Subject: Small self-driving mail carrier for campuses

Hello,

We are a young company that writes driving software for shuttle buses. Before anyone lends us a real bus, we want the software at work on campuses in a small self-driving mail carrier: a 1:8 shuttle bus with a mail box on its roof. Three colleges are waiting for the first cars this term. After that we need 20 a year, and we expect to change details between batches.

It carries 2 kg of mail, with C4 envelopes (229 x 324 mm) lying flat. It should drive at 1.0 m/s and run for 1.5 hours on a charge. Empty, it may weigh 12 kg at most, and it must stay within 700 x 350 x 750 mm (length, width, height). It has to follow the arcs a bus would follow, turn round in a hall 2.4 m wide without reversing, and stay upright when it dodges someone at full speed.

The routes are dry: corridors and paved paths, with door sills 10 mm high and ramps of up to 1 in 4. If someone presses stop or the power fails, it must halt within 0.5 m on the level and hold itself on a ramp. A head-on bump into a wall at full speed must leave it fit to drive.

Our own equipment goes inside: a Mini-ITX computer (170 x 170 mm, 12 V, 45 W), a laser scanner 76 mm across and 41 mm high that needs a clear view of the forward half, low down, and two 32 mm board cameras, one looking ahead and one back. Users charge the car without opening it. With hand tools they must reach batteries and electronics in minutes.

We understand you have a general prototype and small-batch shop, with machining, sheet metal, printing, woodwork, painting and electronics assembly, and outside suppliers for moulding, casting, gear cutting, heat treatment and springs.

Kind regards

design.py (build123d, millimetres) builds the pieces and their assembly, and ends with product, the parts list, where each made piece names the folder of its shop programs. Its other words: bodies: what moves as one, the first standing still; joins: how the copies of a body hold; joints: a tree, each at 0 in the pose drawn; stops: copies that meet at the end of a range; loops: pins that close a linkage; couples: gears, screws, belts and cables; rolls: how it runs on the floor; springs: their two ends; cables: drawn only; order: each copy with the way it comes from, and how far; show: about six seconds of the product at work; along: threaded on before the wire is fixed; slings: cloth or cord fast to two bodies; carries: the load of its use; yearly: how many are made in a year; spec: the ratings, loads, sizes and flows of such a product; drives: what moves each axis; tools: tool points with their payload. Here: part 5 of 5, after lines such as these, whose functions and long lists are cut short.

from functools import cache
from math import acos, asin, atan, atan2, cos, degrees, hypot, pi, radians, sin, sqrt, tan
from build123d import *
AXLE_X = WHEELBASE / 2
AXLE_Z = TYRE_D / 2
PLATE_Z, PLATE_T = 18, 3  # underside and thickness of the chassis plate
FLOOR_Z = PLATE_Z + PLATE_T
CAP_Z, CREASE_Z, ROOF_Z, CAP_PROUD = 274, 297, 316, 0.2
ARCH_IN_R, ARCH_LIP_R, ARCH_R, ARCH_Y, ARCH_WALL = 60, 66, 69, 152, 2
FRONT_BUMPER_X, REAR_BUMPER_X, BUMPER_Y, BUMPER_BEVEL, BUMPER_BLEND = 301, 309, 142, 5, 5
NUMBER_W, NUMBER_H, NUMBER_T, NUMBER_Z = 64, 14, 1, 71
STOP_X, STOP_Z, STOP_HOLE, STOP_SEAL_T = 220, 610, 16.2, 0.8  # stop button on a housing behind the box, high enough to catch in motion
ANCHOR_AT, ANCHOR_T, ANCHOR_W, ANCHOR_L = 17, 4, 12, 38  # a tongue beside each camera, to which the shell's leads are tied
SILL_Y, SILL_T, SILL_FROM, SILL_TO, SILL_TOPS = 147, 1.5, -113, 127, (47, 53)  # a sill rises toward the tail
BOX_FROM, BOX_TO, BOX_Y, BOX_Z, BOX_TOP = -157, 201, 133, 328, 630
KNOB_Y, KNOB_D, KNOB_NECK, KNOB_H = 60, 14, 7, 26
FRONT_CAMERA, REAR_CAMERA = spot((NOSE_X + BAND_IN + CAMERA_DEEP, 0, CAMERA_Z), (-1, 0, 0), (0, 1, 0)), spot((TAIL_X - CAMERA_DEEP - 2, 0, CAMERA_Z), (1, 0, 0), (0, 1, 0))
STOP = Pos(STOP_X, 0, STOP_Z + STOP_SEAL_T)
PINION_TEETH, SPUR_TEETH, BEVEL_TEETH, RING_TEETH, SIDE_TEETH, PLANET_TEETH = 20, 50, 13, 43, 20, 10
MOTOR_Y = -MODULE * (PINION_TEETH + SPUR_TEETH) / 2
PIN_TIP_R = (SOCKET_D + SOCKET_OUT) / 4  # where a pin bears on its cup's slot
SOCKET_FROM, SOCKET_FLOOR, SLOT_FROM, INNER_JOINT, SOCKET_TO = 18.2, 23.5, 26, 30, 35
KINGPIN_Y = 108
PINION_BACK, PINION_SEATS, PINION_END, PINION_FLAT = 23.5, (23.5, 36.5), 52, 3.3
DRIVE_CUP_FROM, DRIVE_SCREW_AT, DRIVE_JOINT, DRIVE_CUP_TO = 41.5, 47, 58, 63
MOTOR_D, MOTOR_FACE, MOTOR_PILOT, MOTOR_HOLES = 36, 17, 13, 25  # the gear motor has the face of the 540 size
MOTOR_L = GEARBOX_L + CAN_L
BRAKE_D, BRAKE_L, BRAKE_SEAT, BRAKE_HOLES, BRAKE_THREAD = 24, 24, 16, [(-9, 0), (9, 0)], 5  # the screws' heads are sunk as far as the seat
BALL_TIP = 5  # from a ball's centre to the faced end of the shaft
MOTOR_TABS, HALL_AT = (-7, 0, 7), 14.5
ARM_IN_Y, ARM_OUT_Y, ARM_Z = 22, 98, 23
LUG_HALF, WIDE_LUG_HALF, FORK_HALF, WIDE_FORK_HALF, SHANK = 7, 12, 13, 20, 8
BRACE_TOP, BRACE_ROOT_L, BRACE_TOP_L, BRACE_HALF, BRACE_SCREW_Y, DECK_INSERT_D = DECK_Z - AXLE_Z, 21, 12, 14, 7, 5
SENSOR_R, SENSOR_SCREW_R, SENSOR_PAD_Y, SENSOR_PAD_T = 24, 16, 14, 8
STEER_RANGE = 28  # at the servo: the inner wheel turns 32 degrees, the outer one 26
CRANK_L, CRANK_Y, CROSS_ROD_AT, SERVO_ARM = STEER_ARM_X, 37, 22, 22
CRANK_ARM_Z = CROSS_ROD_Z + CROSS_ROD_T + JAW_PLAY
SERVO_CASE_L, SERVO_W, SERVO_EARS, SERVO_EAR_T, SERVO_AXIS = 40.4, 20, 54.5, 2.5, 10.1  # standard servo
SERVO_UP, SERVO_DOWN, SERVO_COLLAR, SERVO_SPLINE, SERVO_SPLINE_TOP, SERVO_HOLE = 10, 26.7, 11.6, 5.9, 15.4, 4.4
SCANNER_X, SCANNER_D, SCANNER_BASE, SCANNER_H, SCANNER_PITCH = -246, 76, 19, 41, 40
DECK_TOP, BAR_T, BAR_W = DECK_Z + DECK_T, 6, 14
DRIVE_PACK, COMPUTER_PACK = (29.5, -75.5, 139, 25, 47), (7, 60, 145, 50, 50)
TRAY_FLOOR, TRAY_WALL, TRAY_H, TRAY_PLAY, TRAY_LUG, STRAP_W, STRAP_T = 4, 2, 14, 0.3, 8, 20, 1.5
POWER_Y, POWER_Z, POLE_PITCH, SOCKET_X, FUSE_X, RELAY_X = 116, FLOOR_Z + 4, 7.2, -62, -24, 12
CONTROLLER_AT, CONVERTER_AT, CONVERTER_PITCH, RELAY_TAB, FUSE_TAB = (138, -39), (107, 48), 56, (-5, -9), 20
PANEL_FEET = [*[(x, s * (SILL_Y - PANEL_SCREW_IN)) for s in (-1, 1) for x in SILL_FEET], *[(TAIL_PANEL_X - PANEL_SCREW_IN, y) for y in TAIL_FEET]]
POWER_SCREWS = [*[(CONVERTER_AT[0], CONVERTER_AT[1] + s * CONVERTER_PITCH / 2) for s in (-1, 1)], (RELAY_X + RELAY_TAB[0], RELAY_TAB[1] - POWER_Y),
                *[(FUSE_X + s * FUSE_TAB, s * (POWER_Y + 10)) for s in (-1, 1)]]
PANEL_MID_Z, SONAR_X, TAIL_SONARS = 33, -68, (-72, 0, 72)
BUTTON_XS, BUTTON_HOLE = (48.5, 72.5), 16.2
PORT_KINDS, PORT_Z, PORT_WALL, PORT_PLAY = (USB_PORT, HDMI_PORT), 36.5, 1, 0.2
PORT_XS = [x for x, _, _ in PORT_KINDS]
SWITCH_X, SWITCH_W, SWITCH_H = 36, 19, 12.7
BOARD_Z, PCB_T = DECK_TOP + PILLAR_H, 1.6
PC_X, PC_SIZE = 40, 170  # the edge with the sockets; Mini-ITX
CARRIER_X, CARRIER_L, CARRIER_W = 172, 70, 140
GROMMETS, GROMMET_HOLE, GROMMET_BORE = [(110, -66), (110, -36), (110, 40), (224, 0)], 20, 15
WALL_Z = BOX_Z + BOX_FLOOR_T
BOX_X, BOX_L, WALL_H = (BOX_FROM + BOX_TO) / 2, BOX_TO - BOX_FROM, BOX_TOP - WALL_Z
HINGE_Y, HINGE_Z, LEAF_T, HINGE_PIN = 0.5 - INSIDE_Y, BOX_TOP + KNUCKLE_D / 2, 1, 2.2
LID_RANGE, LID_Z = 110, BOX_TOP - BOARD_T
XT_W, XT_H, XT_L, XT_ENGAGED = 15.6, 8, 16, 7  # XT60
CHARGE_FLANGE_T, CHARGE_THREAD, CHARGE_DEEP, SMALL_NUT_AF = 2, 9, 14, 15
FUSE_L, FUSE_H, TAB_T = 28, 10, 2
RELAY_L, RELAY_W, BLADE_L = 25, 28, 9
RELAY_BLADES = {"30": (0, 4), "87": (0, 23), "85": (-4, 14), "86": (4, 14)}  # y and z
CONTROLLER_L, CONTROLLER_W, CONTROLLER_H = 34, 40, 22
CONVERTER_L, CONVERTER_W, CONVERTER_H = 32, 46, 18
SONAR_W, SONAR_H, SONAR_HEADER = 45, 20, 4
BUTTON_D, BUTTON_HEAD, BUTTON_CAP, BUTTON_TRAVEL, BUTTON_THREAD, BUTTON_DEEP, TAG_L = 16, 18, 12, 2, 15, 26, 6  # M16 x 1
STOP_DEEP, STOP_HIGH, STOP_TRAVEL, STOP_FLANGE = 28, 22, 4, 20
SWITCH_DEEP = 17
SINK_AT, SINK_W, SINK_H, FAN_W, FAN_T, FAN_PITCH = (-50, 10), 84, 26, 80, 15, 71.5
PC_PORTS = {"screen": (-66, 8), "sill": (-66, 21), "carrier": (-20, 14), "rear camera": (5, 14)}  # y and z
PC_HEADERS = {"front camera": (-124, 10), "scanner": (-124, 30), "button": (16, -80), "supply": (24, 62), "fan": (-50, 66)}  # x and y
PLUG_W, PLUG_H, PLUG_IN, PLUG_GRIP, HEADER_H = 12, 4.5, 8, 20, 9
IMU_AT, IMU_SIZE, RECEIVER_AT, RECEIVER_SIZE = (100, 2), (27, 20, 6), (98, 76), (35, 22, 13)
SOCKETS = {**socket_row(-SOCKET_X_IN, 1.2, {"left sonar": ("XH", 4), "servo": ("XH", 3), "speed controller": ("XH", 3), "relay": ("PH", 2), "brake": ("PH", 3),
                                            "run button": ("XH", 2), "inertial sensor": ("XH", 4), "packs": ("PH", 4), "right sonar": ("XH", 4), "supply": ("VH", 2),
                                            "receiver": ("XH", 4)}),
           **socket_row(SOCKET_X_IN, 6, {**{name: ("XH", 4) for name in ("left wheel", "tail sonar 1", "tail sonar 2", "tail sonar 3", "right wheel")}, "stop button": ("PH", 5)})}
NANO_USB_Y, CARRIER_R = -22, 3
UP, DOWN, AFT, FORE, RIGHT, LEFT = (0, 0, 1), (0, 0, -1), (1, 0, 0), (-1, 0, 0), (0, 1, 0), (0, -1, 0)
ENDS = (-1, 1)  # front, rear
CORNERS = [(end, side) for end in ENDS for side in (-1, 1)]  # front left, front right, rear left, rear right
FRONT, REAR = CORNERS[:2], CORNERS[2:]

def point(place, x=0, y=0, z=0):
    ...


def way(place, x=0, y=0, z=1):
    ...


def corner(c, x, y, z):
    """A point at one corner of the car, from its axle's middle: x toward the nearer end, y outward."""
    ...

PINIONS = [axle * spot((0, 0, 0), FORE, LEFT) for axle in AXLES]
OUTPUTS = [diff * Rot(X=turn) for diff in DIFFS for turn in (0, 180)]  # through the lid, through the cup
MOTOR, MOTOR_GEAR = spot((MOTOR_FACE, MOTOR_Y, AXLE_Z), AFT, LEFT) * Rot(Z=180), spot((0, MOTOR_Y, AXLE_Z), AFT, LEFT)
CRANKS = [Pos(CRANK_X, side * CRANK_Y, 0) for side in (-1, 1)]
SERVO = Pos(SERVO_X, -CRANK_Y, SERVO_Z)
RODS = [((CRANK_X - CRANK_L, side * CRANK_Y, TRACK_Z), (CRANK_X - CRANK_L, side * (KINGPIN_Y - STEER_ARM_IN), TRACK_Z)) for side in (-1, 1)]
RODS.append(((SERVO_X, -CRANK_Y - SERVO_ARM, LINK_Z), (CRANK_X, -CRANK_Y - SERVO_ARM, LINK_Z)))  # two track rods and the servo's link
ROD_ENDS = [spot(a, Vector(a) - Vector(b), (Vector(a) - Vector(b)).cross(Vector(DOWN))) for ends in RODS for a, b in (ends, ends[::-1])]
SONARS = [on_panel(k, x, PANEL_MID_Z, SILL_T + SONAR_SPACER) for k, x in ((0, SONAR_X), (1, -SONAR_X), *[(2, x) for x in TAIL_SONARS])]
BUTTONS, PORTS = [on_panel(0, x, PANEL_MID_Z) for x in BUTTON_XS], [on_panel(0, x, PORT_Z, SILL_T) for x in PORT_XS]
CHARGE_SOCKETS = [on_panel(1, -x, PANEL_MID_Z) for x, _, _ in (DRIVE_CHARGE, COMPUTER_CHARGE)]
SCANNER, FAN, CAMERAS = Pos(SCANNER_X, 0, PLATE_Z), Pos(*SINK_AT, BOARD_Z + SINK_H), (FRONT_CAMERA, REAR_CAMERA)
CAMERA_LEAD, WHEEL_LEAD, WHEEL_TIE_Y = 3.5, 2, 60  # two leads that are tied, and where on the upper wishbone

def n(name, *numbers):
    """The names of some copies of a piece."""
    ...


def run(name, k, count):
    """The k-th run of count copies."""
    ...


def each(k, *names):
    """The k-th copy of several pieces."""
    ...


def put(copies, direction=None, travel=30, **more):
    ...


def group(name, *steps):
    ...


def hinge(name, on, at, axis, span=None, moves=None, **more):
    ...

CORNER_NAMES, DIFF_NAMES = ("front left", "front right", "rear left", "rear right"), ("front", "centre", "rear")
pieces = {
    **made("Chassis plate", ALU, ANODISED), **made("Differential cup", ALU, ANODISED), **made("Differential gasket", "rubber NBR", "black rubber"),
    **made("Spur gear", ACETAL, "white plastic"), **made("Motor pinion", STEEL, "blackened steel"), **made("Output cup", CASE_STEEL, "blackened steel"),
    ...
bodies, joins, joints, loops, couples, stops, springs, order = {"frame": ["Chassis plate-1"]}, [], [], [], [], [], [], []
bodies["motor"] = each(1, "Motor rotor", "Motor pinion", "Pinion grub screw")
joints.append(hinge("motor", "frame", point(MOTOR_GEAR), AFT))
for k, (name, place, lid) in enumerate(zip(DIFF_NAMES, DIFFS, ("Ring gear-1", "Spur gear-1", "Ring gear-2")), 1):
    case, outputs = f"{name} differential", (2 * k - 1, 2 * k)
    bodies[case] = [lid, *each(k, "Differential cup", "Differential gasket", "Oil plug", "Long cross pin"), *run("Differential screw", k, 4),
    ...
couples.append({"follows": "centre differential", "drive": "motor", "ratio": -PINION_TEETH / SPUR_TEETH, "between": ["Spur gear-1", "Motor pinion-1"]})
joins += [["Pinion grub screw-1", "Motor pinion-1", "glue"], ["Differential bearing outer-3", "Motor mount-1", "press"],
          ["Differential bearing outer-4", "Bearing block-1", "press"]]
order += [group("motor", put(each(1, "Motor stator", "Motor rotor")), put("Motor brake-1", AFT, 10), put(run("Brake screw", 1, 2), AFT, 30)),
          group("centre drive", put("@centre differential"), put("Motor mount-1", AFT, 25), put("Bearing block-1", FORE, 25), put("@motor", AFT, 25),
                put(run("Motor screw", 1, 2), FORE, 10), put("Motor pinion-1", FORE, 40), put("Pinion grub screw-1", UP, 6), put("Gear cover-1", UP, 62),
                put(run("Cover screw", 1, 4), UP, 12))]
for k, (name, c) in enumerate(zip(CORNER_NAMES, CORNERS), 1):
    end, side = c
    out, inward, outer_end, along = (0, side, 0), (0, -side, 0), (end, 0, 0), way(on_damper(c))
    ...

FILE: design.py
# Axle units
for k, (name, end, place) in enumerate(zip(("front", "rear"), ENDS, PINIONS), 1):
    pinion, shaft, outer_end, inward = f"{name} pinion", f"{name} centre shaft", (end, 0, 0), (-end, 0, 0)
    bodies[pinion] = [*each(k, "Bevel pinion", "Pinion sleeve", "Drive cup", "Cup grub screw"), *run("Pinion bearing inner", k, 2)]
    bodies[shaft] = [f"Centre shaft-{k}", *run("Centre shaft pin", k, 2)]
    float_in, float_out = INNER_JOINT - BALL_TIP - SOCKET_FLOOR, DRIVE_JOINT - BALL_TIP - PINION_END  # the shaft floats between its cups
    joints += [hinge(pinion, "frame", point(place, z=PINION_SEATS[1]), AFT),
               {"name": shaft, "type": "slide", "on": f"centre {name} output", "moves": shaft, "at": [end * INNER_JOINT, 0, AXLE_Z], "axis": outer_end,
                "range": [-float_in, float_out]}]
    loops += [{"between": [pinion, shaft], "type": "slot", "at": [end * (AXLE_X - DRIVE_JOINT), 0, AXLE_Z + s * PIN_TIP_R], "axis": UP, "along": AFT} for s in (1, -1)]
    couples.append({"follows": f"{name} differential", "drive": pinion, "ratio": BEVEL_TEETH / RING_TEETH, "between": each(k, "Ring gear", "Bevel pinion")})
    joins += [*[[pin, f"Centre shaft-{k}", "press"] for pin in run("Centre shaft pin", k, 2)], [*each(k, "Cup grub screw", "Drive cup"), "glue"],
              *[[ring, f"Bevel pinion-{k}", "press"] for ring in run("Pinion bearing inner", k, 2)],
              *[[dowel, f"Lower housing-{k}", "press"] for dowel in run("Housing dowel", k, 2)], [f"{name.title()} foam-1", f"Bumper stay-{k}", "glue"],
              *[[copy, f"Upper housing-{k}", "press"] for copy in run("Deck insert", k, 2)]]
    steps = [put(f"Lower housing-{k}"), put(run("Housing dowel", k, 2), UP, 8), put(f"@{name} gears", UP, 30), put(f"@{name} upper housing", UP, 30), put(run("Housing screw", k, 4), UP, 18),
             put(f"Damper tower-{k}", outer_end, 30), put(run("Tower screw", k, 2), outer_end, 15), put(run("Damper standoff", k, 2), outer_end, 10),
             put(run("Damper standoff screw", k, 2), inward, 10)]
    for i in (2 * k - 1, 2 * k):
        at, out, back = CORNER_NAMES[i - 1], (0, CORNERS[i - 1][1], 0), (0, CORNERS[i - 1][1], 0)
        steps += [put(f"@{at} wishbone", out, 15), put(f"Upper wishbone-{i}", out, 15), put(f"@{at} hub", out, 100), put(f"Long hinge pin-{i}", outer_end, 45),
                  put(run("Short hinge pin", i, 3), outer_end, 32), put([*run("Long pin clip", i, 2), *run("Short pin clip", i, 6)], out, 6),
                  put(f"@{at} damper", outer_end, 25), put(f"Damper screw-{i}", outer_end, 16), put(f"Damper foot screw-{i}", outer_end, 40)]
    order += [*[group(f"pinion bearing {i}", put(each(i, "Pinion bearing inner", "Pinion bearing outer"))) for i in (2 * k - 1, 2 * k)],
              group(f"{name} pinion", put(f"Bevel pinion-{k}"), put(f"@pinion bearing {2 * k - 1}", inward, 31), put(f"Pinion sleeve-{k}", inward, 25),
                    put(f"@pinion bearing {2 * k}", inward, 18), put(f"Drive cup-{k}", inward, 12), put(f"Cup grub screw-{k}", UP, 6)),
              group(f"{name} gears", put(f"@{name} differential"), *[put(shim, way(OUTPUTS[4 * k - 4 + i]), 20) for i, shim in enumerate(run("Differential shim", k, 2))],
                    put(f"@{name} pinion", inward, 10)),
              group(f"{name} upper housing", put(f"Upper housing-{k}"), put(run("Deck insert", k, 2), UP, 10)), group(f"{name} axle", *steps),
              group(shaft, put(f"Centre shaft-{k}"), put(run("Centre shaft pin", k, 2), UP, 18))]

# Steering
bodies |= {"steering": [*each(1, "Servo output", "Servo saver", "Servo saver screw"), *each(5, "Rod end ball", "Ball screw")],
           "servo crank": ["Servo crank-1", *each(1, "Rod end ball", "Ball screw", "Ball insert"), *each(6, "Rod end ball", "Ball screw"), "Ball insert-5"],
           "idler crank": ["Idler crank-1", *each(3, "Rod end ball", "Ball screw", "Ball insert")], "cross rod": ["Cross rod-1", *n("Cross rod screw", 1, 2)]}
cross_pins = [point(place, -CROSS_ROD_AT, 0, CRANK_ARM_Z + 3) for place in CRANKS]
joints += [hinge("steering", "frame", point(SERVO, z=SERVO_UP), UP, (-STEER_RANGE, STEER_RANGE)), hinge("servo crank", "frame", point(CRANKS[0], z=AXLE_Z), UP),
           hinge("idler crank", "frame", point(CRANKS[1], z=AXLE_Z), UP), hinge("cross rod", "servo crank", cross_pins[0], UP)]
loops.append({"between": ["cross rod", "idler crank"], "at": cross_pins[1], "axis": UP})
joins += [["Ball insert-1", "Servo crank-1", "press"], ["Ball insert-5", "Servo crank-1", "press"], ["Ball insert-3", "Idler crank-1", "press"]]
for k, (name, stud, start, finish) in enumerate((("left track rod", "Track rod-1", "servo crank", "front left knuckle"),
                                                 ("right track rod", "Track rod-2", "idler crank", "front right knuckle"),
                                                 ("servo link", "Servo link-1", "steering", "servo crank")), 1):
    bodies[name] = [stud, *run("Rod end", k, 2), *run("Rod lock nut", k, 2)]
    joints.append({"name": name, "type": "ball", "on": start, "moves": name, "at": RODS[k - 1][0], "axis": UP})
    loops.append({"between": [name, finish], "type": "ball", "at": RODS[k - 1][1]})
    order += [*[group(f"rod end {i}", put(each(i, "Rod end", "Rod end ball"))) for i in (2 * k - 1, 2 * k)],
              group(name, put(stud), *[put(copy, way(ROD_ENDS[i - 1]), 10) for i in (2 * k - 1, 2 * k) for copy in (f"Rod lock nut-{i}", f"@rod end {i}")])]
order += [group("servo crank", put("Servo crank-1"), put(n("Ball insert", 1, 5), UP, 6)), group("idler crank", put("Idler crank-1"), put("Ball insert-3", UP, 6)),
          group("servo", put(each(1, "Servo case", "Servo output"))),
          put("Chassis plate-1"), put("@rear axle", UP, 20), put(run("Axle screw", 2, 4), DOWN, 14), put("@rear centre shaft", FORE, 15), put("@centre drive", FORE, 15),
          put(run("Block screw", 1, 5), DOWN, 12), put("@front centre shaft", FORE, 15), put("@front axle", FORE, 15),
          group("scanner", put(each(1, "Scanner base", "Scanner rotor", "Scanner head"))),
          group("nose", put("Scanner plate-1"), put("@scanner", UP, 10), put(run("Scanner screw", 1, 4), DOWN, 10), put("Under-lip-1", UP, 45),
                put(run("Under-lip screw", 1, 4), DOWN, 14)),
          put("@nose", FORE, 60),
          put(run("Axle screw", 1, 4), DOWN, 14),
          put("Cross rod-1", LEFT, 100), put(n("Crank post", 1, 2), UP, 10), put(n("Crank post screw", 1, 2), DOWN, 12), put(["@servo crank", "@idler crank"], UP, 45),
          put(n("Cross rod screw", 1, 2), UP, 16), put("Crank brace-1", UP, 10), put(n("Crank brace screw", 1, 2), UP, 10),
          put("Servo mount-1", UP, 20), put(run("Servo mount screw", 1, 4), DOWN, 14), put("@servo", UP, 30), put(run("Servo screw", 1, 4), UP, 15),
          put("Servo saver-1", UP, 6), put("Servo saver screw-1", UP, 10), put(["@left track rod", "@right track rod", "@servo link"], UP, 8),
          put(run("Ball screw", 1, 6), UP, 14)]
for k, (name, c) in enumerate(zip(CORNER_NAMES, CORNERS), 1):
    order += [put(f"@{name} wheel", (0, c[1], 0), 45), put(f"Wheel nut-{k}", (0, c[1], 0), 10)]

# Panels, scanner and power parts
bodies |= {"scanner": each(1, "Scanner rotor", "Scanner head"), "fan": ["Fan rotor-1"], "stop button": ["Stop button head-1"], "computer button": ["Button cap-1"],
           "run button": ["Button cap-2"]}
joints += [hinge("scanner", "frame", point(SCANNER, z=SCANNER_BASE - 6), UP), hinge("fan", "frame", point(FAN, z=FAN_T / 2), UP),
           *[{"name": name, "type": "slide", "on": "frame", "moves": name, "at": point(place), "axis": way(place, z=-1), "range": [0, travel]}
             for name, place, travel in (("computer button", BUTTONS[0], BUTTON_TRAVEL), ("run button", BUTTONS[1], BUTTON_TRAVEL), ("stop button", STOP, STOP_TRAVEL))]]


def fit_sonar(k):
    out, back = way(SONARS[k - 1]), way(SONARS[k - 1], z=-1)
    return [group(f"ultrasonic sensor {k}", put([f"Ultrasonic sensor-{k}", *run("Ultrasonic gauze", k, 2)])), put(run("Ultrasonic screw", k, 2), out, 18),
            put(run("Ultrasonic spacer", k, 2), back, 16), put(f"@ultrasonic sensor {k}", back, 15), put(run("Ultrasonic nut", k, 2), back, 5)]


order += [*[group(f"button {k}", put(each(k, "Button body", "Button cap"))) for k in (1, 2)],
          group("left sill", put("Left sill-1"), put(n("Panel nut", 1, 2, 3), DOWN, 4), *fit_sonar(1), put(["@button 1", "@button 2"], LEFT, 35),
                put(n("Button nut", 1, 2), RIGHT, 32),
                put(each(1, "USB socket", "HDMI socket"), RIGHT, 10), put(run("Socket screw", 1, 4), LEFT, 8)),
          group("right sill", put("Right sill-1"), put(n("Panel nut", 4, 5, 6), DOWN, 4), *fit_sonar(2), put("Main switch-1", RIGHT, 20),
                put(each(1, "Drive charge socket", "Computer charge socket"), RIGHT, 16), put(each(1, "Drive charge nut", "Computer charge nut"), LEFT, 14)),
          group("tail panel", put("Tail panel-1"), put(n("Panel nut", 7, 8, 9, 10), DOWN, 4), *fit_sonar(3), *fit_sonar(4), *fit_sonar(5)),
          put("@left sill", LEFT, 35), put("@right sill", RIGHT, 25), put("@tail panel", AFT, 25), put(run("Panel screw", 1, len(PANEL_FEET)), UP, 8),
          put(each(1, "Drive tray", "Computer tray", "Drive fuse", "Computer fuse", "Relay", "Speed controller", "Converter"), UP, 60), put(run("Tray screw", 1, 4), DOWN, 14),
          put(run("Tab screw", 1, len(POWER_SCREWS)), UP, 8), put(n("Power socket", 1, 2), UP, 30), put(each(1, "Drive pack", "Computer pack"), UP, 60),
          put([*n("Drive pack strap", 1, 2), *n("Computer pack strap", 1, 2), *n("Wheel lead tie", 1, 2)], in_place="tied"), put(n("Power plug", 1, 2), FORE, 9)]
for k, (foam, out) in enumerate((("Front foam-1", FORE), ("Rear foam-1", AFT)), 1):
    order += [put(f"Bumper stay-{k}", out, 30), put(run("Bumper stay screw", k, 2), out, 18), put(foam, out, 10)]
joins += [[nut, panel, "press"] for nut, panel in zip(run("Panel nut", 1, len(PANEL_FEET)), ["Left sill-1"] * 3 + ["Right sill-1"] * 3 + ["Tail panel-1"] * 4)]
joins += [["Main switch-1", "Right sill-1", "snap"], *[[copy, "Chassis plate-1", "glue"] for copy in ("Speed controller-1", *n("Power socket", 1, 2))],  # foam tape
          *[[*each(k, "Power plug", "Power socket"), "press"] for k in (1, 2)],  # sprung contacts hold a plug, and it pulls out by hand
          *[[strap, f"{name} {part}-1", "tie"] for name in ("Drive", "Computer") for strap in n(f"{name} pack strap", 1, 2) for part in ("pack", "tray")]]

# Deck and roof supports
order += [put(run("Deck post", 1, 6), UP, 20), put(run("Deck post screw", 1, 6), DOWN, 14), group("fan", put(each(1, "Fan frame", "Fan rotor"))),
          group("deck", put("Deck-1"), put(run("Grommet", 1, 4), UP, 8), put(run("Board pillar", 1, 8), UP, 10), put(run("Pillar screw", 1, 8), DOWN, 8),
                put(each(1, "Computer", "Inertial sensor", "Radio receiver"), UP, 20), put(run("Board screw", 1, 4), UP, 8),
                put("@fan", UP, 10), put(run("Fan screw", 1, 4), UP, 22)),
          put("@deck", UP, 20), put(run("Deck screw", 1, 6), UP, 12), put("Carrier board-1", UP, 20), put(run("Board screw", 2, 4), UP, 8),
          put(run("Data plug", 1, 4), AFT, 10), put(run("Post stud", 1, 4), UP, 14), put(run("Roof post", 1, 4), UP, 12)]
joins += [*[[copy, "Deck-1", "glue"] for copy in each(1, "Inertial sensor", "Radio receiver")],  # foam tape
          *[[copy, "Deck-1", "snap"] for copy in run("Grommet", 1, 4)],
          *[[copy, "Computer-1", "press"] for copy in run("Data plug", 1, 4)]]  # sprung contacts hold these too

# Shell and box
order += [group("front camera", put("Camera holder-1"), put("Camera-1", AFT, 62), put(run("Camera screw", 1, 4), AFT, 8), put("Camera lead tie-1", in_place="tied")),
          group("stop button", put(each(1, "Stop button body", "Stop button head"))),
          group("stop housing", put("Stop housing-1"), put("Stop button seal-1", UP, 4), put("@stop button", UP, 36), put("Stop button nut-1", DOWN, 34)),
          group("shell", put("Rear body-1"), put("Sill insert-1", LEFT, 6), put("Sill insert-2", RIGHT, 6), put("Camera-2", FORE, 62), put(run("Camera screw", 2, 4), FORE, 8),
                put("Camera lead tie-2", in_place="tied"),
                put("Rear bumper-1", AFT, 30), put("Front apron-1", FORE, 15), put("Number plate-1", FORE, 5), put("Window band-1", UP, 165), put("@front camera", AFT, 10),
                put("Roof cap-1", UP, 10)),
          group("box", put("Box floor-1"), put(each(1, "Hinge side", "Far side"), UP, 10), put("Box end-1", FORE, 10), put("Tail end-1", AFT, 10),
                put("Lid ledge-1", UP, 25), put(run("Ledge screw", 1, 3), LEFT, 18),
                put("@stop housing", AFT, 20), put(run("Stop housing screw", 1, 4), path=[[-20, 0, 0], [0, 0, WALL_H + 10]])),  # in through the open top
          group("body", put("@shell"), put(run("Roof spacer", 1, 4), UP, 10), put(n("Roof bar", 1, 2), DOWN, 280), put("Riser-1", UP, 10), put("@box", UP, 10),
                put(run("Box washer", 1, 4), UP, WALL_H + 10), put(run("Box bolt", 1, 4), UP, WALL_H + 40)),
          put("@body", UP, 290), put("Sill screw-1", LEFT, 12), put("Sill screw-2", RIGHT, 12),
          *[group(f"hinge {k}", put(each(k, "Hinge fixed leaf", "Hinge moving leaf"))) for k in (1, 2, 3)],
          group("lid", put("Lid-1"), put(["@hinge 1", "@hinge 2", "@hinge 3"], UP, 5), put(run("Lid screw", 1, 6), UP, 10), put("Lid strap-1", DOWN, 10),
                put("Strap washer-2", DOWN, 3), put("Strap screw-1", DOWN, 12), put("Lid knob-1", UP, 5), put("Knob washer-1", DOWN, 3), put("Knob screw-1", DOWN, 18),
                put("Strap washer-1", LEFT, 3), put("Strap nut-1", LEFT, 5)),
          put("@lid", UP, 200), put(run("Hinge screw", 1, 6), UP, 18), put("Strap bolt-1", RIGHT, 18)]
joins += [["Camera lead tie-1", "Camera holder-1", "tie"], ["Camera lead tie-2", "Rear body-1", "tie"], *[[copy, "Rear body-1", "press"] for copy in n("Sill insert", 1, 2)]]
joins += [[f"{a}-1", f"{b}-1", "glue"] for a, b in (("Front apron", "Rear body"), ("Rear bumper", "Rear body"), ("Window band", "Front apron"), ("Window band", "Rear body"),
                                                    ("Roof cap", "Window band"), ("Roof cap", "Rear body"), ("Camera holder", "Window band"), ("Number plate", "Front apron"))]
joins += [[side, board, "glue"] for side in each(1, "Hinge side", "Far side") for board in each(1, "Box floor", "Box end", "Tail end")]
joins += [[end, "Box floor-1", "glue"] for end in each(1, "Box end", "Tail end")]
bodies["lid"] = ["Lid-1", *run("Hinge moving leaf", 1, 3), *run("Lid screw", 1, 6), "Strap washer-2", *each(1, "Strap screw", "Lid knob", "Knob washer", "Knob screw")]
joints.append(hinge("lid", "frame", (BOX_X, HINGE_Y, HINGE_Z), AFT, (0, LID_RANGE), holds_by="hand"))
stops.append({"joint": "lid", "at": 0, "between": ["Lid-1", "Box end-1"]})


# Cables
# Single wires run between the power parts and to the servo; every other lead is drawn as one sheath with all its cores
def lead(d, colour, *corners, on=()):
    """A cable along straight runs, bent round each corner at 3.2 diameters; on names the bodies that carry its first corners."""
    at = [Vector(c) for c in corners]
    runs = [(b - a).normalized() for a, b in zip(at, at[1:])]
    marks = [(0, at[0], runs[0])]
    for k, (a, b) in enumerate(zip(runs, runs[1:]), 1):
        tangent = max(3.2 * d * tan(radians(a.get_angle(b)) / 2), d)
        marks += [(k, at[k] - a * tangent, a), (k, at[k] + b * tangent, b)]
    marks.append((len(runs), at[-1], runs[-1]))
    return {"d": d, "finish": f"{colour} plastic", "through": [[on[k] if k < len(on) else "frame", *([round(v, 2) for v in u] for u in (p, w))] for k, p, w in marks]}


def lane(grommet, angle):
    """Cables stand side by side in a grommet."""
    return GROMMETS[grommet][0] + 4.5 * cos(radians(angle)), GROMMETS[grommet][1] + 4.5 * sin(radians(angle))


def down_to(x, y, z, high):
    return [(x, y, high), (x, y, z)]


def to_carrier(name, high):
    return down_to(CARRIER_X + SOCKETS[name][0], SOCKETS[name][1], BOARD_Z + PCB_T, high)


def to_header(name, high):
    return down_to(*PC_HEADERS[name], BOARD_Z + HEADER_H, high)


def to_port(name, x):
    y, z = PC_PORTS[name]
    return [(x, y, BOARD_Z + z), (PC_X + 1 + PLUG_GRIP, y, BOARD_Z + z)]


def signal(d, colour, name, grommet, angle, low, high, *start, **more):
    """A lead that runs under the deck at the height low, rises through a grommet and arches over to its socket on the carrier board."""
    rise = [(*start[-1][:2], low)] if start[-1][2] != low else []
    return lead(d, colour, *start, *rise, *down_to(*lane(grommet, angle), high, low), *to_carrier(name, high), **more)


def sonar_lead(k):
    return [point(SONARS[k], 0, SONAR_H / 2 - 2, -PCB_T - SONAR_HEADER - z) for z in (0, 10)]


def camera_lead(place):
    """From a camera's board along the tongue that it is tied to."""
    beside = ANCHOR_AT - CAMERA_LEAD / 2
    return [point(place, x, 0, -z) for x, z in ((0, PCB_T + 4), (0, 10.5), (beside, 26), (beside, ANCHOR_L + 28))]


def charge_lead(k, pack, *between):
    """From a charge socket to the plug in its pack's rear end."""
    end, z = pack[0] + pack[2] / 2, FLOOR_Z + TRAY_FLOOR + pack[4] - 10
    return [*[point(CHARGE_SOCKETS[k], z=-CHARGE_DEEP - deep) for deep in (0, 17)], *between, (end + 18, pack[1], z), (end, pack[1], z)]


def button_lead(k, y, x):
    """From a sill button, low along the drive pack to behind it."""
    return [point(BUTTONS[k], z=-BUTTON_DEEP), (BUTTON_XS[k], y, PANEL_MID_Z), (x, y, PANEL_MID_Z)]


WHEEL_LEAD_Z = 104
WHEEL_LEAD_WAY = [(-29.5, KINGPIN_Y + SENSOR_PAD_Y, 0), (-29.5, 96, 0), *[(-(SHANK + WHEEL_LEAD) / 2, WHEEL_TIE_Y + s * 8, ARM_Z) for s in (1, -1)], (-20, 36, 34),
                  *[(x, BRACE_HALF + 6, z) for x, z in ((-20, 34), (-20, WHEEL_LEAD_Z - AXLE_Z), (16, WHEEL_LEAD_Z - AXLE_Z))]]
HEAVY, LIGHT = 3.2, 2.4  # 2.5 mm2 for 30 A, 1 mm2 for 7.5 A
MINUS_Y, BUS_Y, CONTROLLER_TOP, CONTROLLER_SIDE = POWER_Y - POLE_PITCH, -95, FLOOR_Z + CONTROLLER_H, CONTROLLER_AT[1] - CONTROLLER_W / 2
cables = []
for s, pack, d in ((-1, DRIVE_PACK, HEAVY), (1, COMPUTER_PACK, LIGHT)):
    face, z = pack[0] - pack[2] / 2, FLOOR_Z + TRAY_FLOOR + pack[4] - 10
    for colour, y, pole, x in (("#401010", pack[1] - 4 * s, s * POWER_Y, -90), ("black", pack[1] + 4 * s, s * MINUS_Y, -84)):
        cables.append(lead(d, colour, (face, y, z), (x, y, z), (x, pole, POWER_Z), (SOCKET_X - XT_L / 2, pole, POWER_Z)))
    cables.append(lead(d, "red", (SOCKET_X + XT_L, s * POWER_Y, POWER_Z), (FUSE_X - FUSE_L / 2, s * POWER_Y, POWER_Z)))
fuse_out, blade_tip, relay_z = FUSE_X + FUSE_L / 2, RELAY_X - BLADE_L, FLOOR_Z + RELAY_BLADES["87"][1]
switch_y, converter_x, converter_y = SILL_Y - SWITCH_DEEP, CONVERTER_AT[0], CONVERTER_AT[1]
cables += [
    lead(HEAVY, "red", (fuse_out, -POWER_Y, POWER_Z), (blade_tip, -POWER_Y, POWER_Z)),
    lead(HEAVY, "red", *[(x, y, relay_z) for x, y in ((blade_tip, -POWER_Y), (-9, -POWER_Y), (-9, BUS_Y), (104, BUS_Y))], (128, -74, 38), (128, CONTROLLER_SIDE, 38)),
    lead(HEAVY, "black", *[(x, y, POWER_Z) for x, y in ((SOCKET_X + XT_L, -MINUS_Y), (-30, -MINUS_Y), (-8, BUS_Y), (104, BUS_Y), (128, -74), (128, CONTROLLER_SIDE))]),
    *[lead(HEAVY, colour, point(MOTOR, x, 4 - MOTOR_D / 2, MOTOR_L + 5), (CONTROLLER_AT[0] - CONTROLLER_L / 2, MOTOR_Y + x, AXLE_Z + 4 - MOTOR_D / 2))
      for x, colour in zip(MOTOR_TABS, ("blue", "yellow", "orange"))],
    lead(3, "black", point(MOTOR, 0, HALL_AT, MOTOR_L + 3), *down_to(126, MOTOR_Y, CONTROLLER_TOP, AXLE_Z + HALL_AT)),
    lead(LIGHT, "red", (fuse_out, POWER_Y, POWER_Z), (10, POWER_Y, POWER_Z), *[(SWITCH_X - 3.5, y, PANEL_MID_Z) for y in (POWER_Y, switch_y)]),
    lead(LIGHT, "red", *[(SWITCH_X + 3.5, y, PANEL_MID_Z) for y in (switch_y, POWER_Y)], (60, POWER_Y, POWER_Z), (converter_x + 4, POWER_Y, POWER_Z),
         *[(converter_x + 4, y, PANEL_MID_Z) for y in (85, converter_y + CONVERTER_W / 2)]),
    lead(LIGHT, "black", (SOCKET_X + XT_L, MINUS_Y, POWER_Z), (converter_x - 4, MINUS_Y, POWER_Z), *[(converter_x - 4, y, PANEL_MID_Z) for y in (85, converter_y + CONVERTER_W / 2)]),
    lead(4, "black", *charge_lead(0, DRIVE_PACK, (102, 104, 66), (119, 60, 71), (119, -48, 71))), lead(4.5, "black", *charge_lead(1, COMPUTER_PACK, (94, 98, 48))),
    lead(3.5, "yellow", *[(converter_x - 6, y, PANEL_MID_Z) for y in (converter_y - CONVERTER_W / 2, 12)], (converter_x - 6, 12, 80), *down_to(*lane(2, 180), 160, 80),
         *to_header("supply", 160)),
    signal(LIGHT, "yellow", "supply", 2, 0, 86, 142, *[(converter_x + 6, y, PANEL_MID_Z) for y in (converter_y - CONVERTER_W / 2, 14)]),
    signal(2.5, "white", "speed controller", 1, 0, 76, 140, (134, -52, CONTROLLER_TOP)),
    signal(2, "orange", "brake", 1, 60, 82, 144, *[point(MOTOR, BRAKE_D / 2 + out, 0, MOTOR_L + BRAKE_L / 2) for out in (0, 8)]),
    *[signal(1.2, colour, "servo", 1, 180 - 17 * k, 92, 152 + 1.3 * k, *[point(SERVO, x, 1.3 * k, 4 - SERVO_DOWN) for x in (SERVO_AXIS, 28)]) for k,
      colour in ((-1, "brown"), (0, "red"), (1, "orange"))],
    signal(2.5, "grey", "left sonar", 1, 300, 96, 143, *sonar_lead(0), (SONAR_X, -120, 96), (SONAR_X, -48, 96)),
    signal(2.5, "grey", "right sonar", 2, 90, 96, 148, *sonar_lead(1), (-76, 120, 96), (-76, 26, 96), (86, 26, 96), (94, 54, 96)),
    *[signal(2.5, "grey", f"tail sonar {k + 1}", 3, 72 * (k - 1), 94, 146 + 4 * (k != 1), *sonar_lead(k + 2)) for k in range(3)],
    signal(2, "purple", "relay", 1, 120, 87, 148, *[(x, -POWER_Y, FLOOR_Z + 14) for x in (RELAY_X, -56)], (-56, -POWER_Y, 87), (-56, -44, 87)),
    signal(2, "green", "run button", 0, 0, 78, 157, *button_lead(1, -111, 108)),
    # Both packs are measured behind their switches, so that nothing drains them when the car is off; a 0.5 A fuse sits in each lead's sleeve
    signal(1.6, "red", "packs", 2, 250, 100, 144, (128, -55, CONTROLLER_TOP)),
    signal(1.6, "red", "packs", 2, 300, 92, 140, (converter_x + 4, converter_y + CONVERTER_W / 2 - 2, FLOOR_Z + CONVERTER_H)),
    *[signal(WHEEL_LEAD, "grey", f"{side} wheel", 3, 180 - 36 * c[1], WHEEL_LEAD_Z, 140, *[corner(c, *at) for at in WHEEL_LEAD_WAY],
             on=[f"rear {side} {part}" for part in ("carrier", "carrier", "upper wishbone", "upper wishbone")]) for side, c in zip(("left", "right"), REAR)],
    lead(2, "grey", *[(x, IMU_AT[1], DECK_TOP + 3) for x in (IMU_AT[0] + IMU_SIZE[0] / 2, 124)], (124, IMU_AT[1], 138), *to_carrier("inertial sensor", 138)),
    lead(2, "grey", *down_to(*RECEIVER_AT, 142, DECK_TOP + RECEIVER_SIZE[2]), *to_carrier("receiver", 142)),
    lead(2, "green", *button_lead(0, -106, 104), (104, -106, 84), *down_to(*lane(0, 200), 160, 84), *to_header("button", 160)),
    lead(4, "blue", (PORT_XS[0], -122, PORT_Z + 9), (111, -122, 56), (111, -122, BOARD_Z + PC_PORTS["sill"][1]), *to_port("sill", 84)),
    lead(4.5, "black", *down_to(PORT_XS[1], -122, BOARD_Z + PC_PORTS["screen"][1], PORT_Z + 9), *to_port("screen", 88)),
    lead(3.5, "black", *[(CARRIER_X, y, BOARD_Z + 7) for y in (NANO_USB_Y, -48)], (CARRIER_X, -48, 172), (84, PC_PORTS["carrier"][0], 172), *to_port("carrier", 84)),
    # The shell's three leads are coiled cords that stretch to 900, so that it can be stood beside the car and unplugged; they are drawn plain
    lead(CAMERA_LEAD, "black", *camera_lead(REAR_CAMERA), (205, -70, 215), (140, -70, 205), (140, 5, 195), (76, 5, 195), *to_port("rear camera", 76)),
    lead(CAMERA_LEAD, "black", *camera_lead(FRONT_CAMERA), (-195, 14, 120), (-160, 12, 120), (-160, 12, 185), *to_header("front camera", 185)),
    lead(2.5, "red", point(STOP, z=-STOP_DEEP), (STOP_X, 0, ROOF_Z - 44), *[point(REAR_CAMERA, ANCHOR_AT - 1.3, y, z) for y, z in ((24, -14), (3.3, -14), (3.3, -53))],
         (218, 80, 215), (140, 80, 205), (140, SOCKETS["stop button"][1], 190), *to_carrier("stop button", 190)),
    lead(3.5, "black", *[point(SCANNER * Rot(Z=50), r, 0, 10) for r in (SCANNER_D / 2, SCANNER_D / 2 + 13)],
         point(SCANNER * Rot(Z=50), SCANNER_D / 2 + 13, 0, 150 - PLATE_Z), *to_header("scanner", 150)),
    lead(1.6, "black", point(FAN, 0, FAN_W / 2, 3), *to_header("fan", BOARD_Z + SINK_H + 3)),
]

LEVEL = {f"{name} wishbone": 0 for name in CORNER_NAMES}
product = {
    "name": "Self-driving mail carrier",
    "yearly": 20,
    "pieces": pieces, "bodies": bodies, "joins": joins, "joints": joints, "loops": loops, "couples": couples, "stops": stops, "springs": springs, "order": order,
    "slings": [["Lid strap-1", "frame", "lid"]],
    # 5 x 8.27 to 1: full throttle would be 1.2 m/s at 7.4 V, and the speed controller caps it at 1.1; 3.7 N m at the wheels climbs a 10 mm sill.
    # The brake gives 66 N at the tyres: it stops the loaded car from 1.1 m/s within 0.3 m, and holds twice its pull on a ramp of 1 in 4.
    "drives": [{"joint": "motor", "by": each(1, "Motor stator", "Motor rotor"), "rated": 0.45, "peak": 0.7, "speed": 11500, "brake": True},
               {"joint": "steering", "by": each(1, "Servo case", "Servo output"), "rated": 0.67, "peak": 2, "speed": 375},
               {"joint": "scanner", "by": each(1, "Scanner base", "Scanner rotor"), "rated": 0.005, "peak": 0.01, "speed": 3600}],
    "tools": [{"on": "Box floor-1", "at": [BOX_X, 0, WALL_Z], "payload_kg": 2}],
    "carries": [{"on": ["Box floor-1"], "newtons": 20}],
    "rolls": {"along": list(FORE), "wheels": [[f"{name} wheel", f"Tyre-{k}"] for k, name in enumerate(CORNER_NAMES, 1)], "driven_by": "rear left wheel"},
    # 7.4 V, 30 A   drive pack, XT60, fuse, relay, speed controller (60 A); three phase wires and the Hall lead go on to the motor (14 A rated, 22 A peak)
    # 6 V, 3 A      speed controller, through the carrier board, to the steering servo (2.5 A at stall); both take their pulses from the carrier board
    # 22.2 V, 7.5 A computer pack, XT60, fuse, main switch, converter
    # 12 V, 6 A     converter to the computer (45 W) with its fan, and to the carrier board: its controller, and one transistor each for the coils of relay and brake
    # 5 V, 1 A      carrier board's regulator to five ultrasonic sensors, two wheel sensors, inertial sensor and radio receiver
    # 5 V, USB      computer to the scanner, both cameras and the sill's socket
    # Each pack is charged in place through its own socket on the right sill. With the main switch off the relay is open, and both packs are cut off.
    # The stop button lies in series with both coils: it cuts motor and servo, and lets the brake close, as any loss of power does.
    # A latch on the carrier board then stays open until the run button is pressed again. The other sill button starts the computer.
    # At a start the relay closes first; the brake opens once the speed controller has armed and the motor holds the car, and closes again at each halt.
    "cables": cables,
    "show": [{"move": {"motor": 1500, "steering": 0, "scanner": 720, **LEVEL}, "seconds": 1.2},
             {"move": {"motor": 2700, "steering": STEER_RANGE, "scanner": 1260, **LEVEL}, "seconds": 0.9},
             {"move": {"motor": 3900, "steering": -STEER_RANGE, "scanner": 1800, **LEVEL}, "seconds": 1},
             {"move": {"motor": 4700, "steering": 0, "scanner": 2160, **LEVEL}, "seconds": 0.8},
             {"move": {"lid": LID_RANGE, "scanner": 2700}, "seconds": 1.2}, {"move": {"lid": 0, "scanner": 3240}, "seconds": 1}],
    "spec": {"size": [NUMBER_T + FRONT_BUMPER_X + REAR_BUMPER_X, 2 * ARCH_Y, BOX_TOP + KNOB_H], "grams": 9600,
             "volts": 22.2, "watts": 110, "run_hours": 1.5},
}
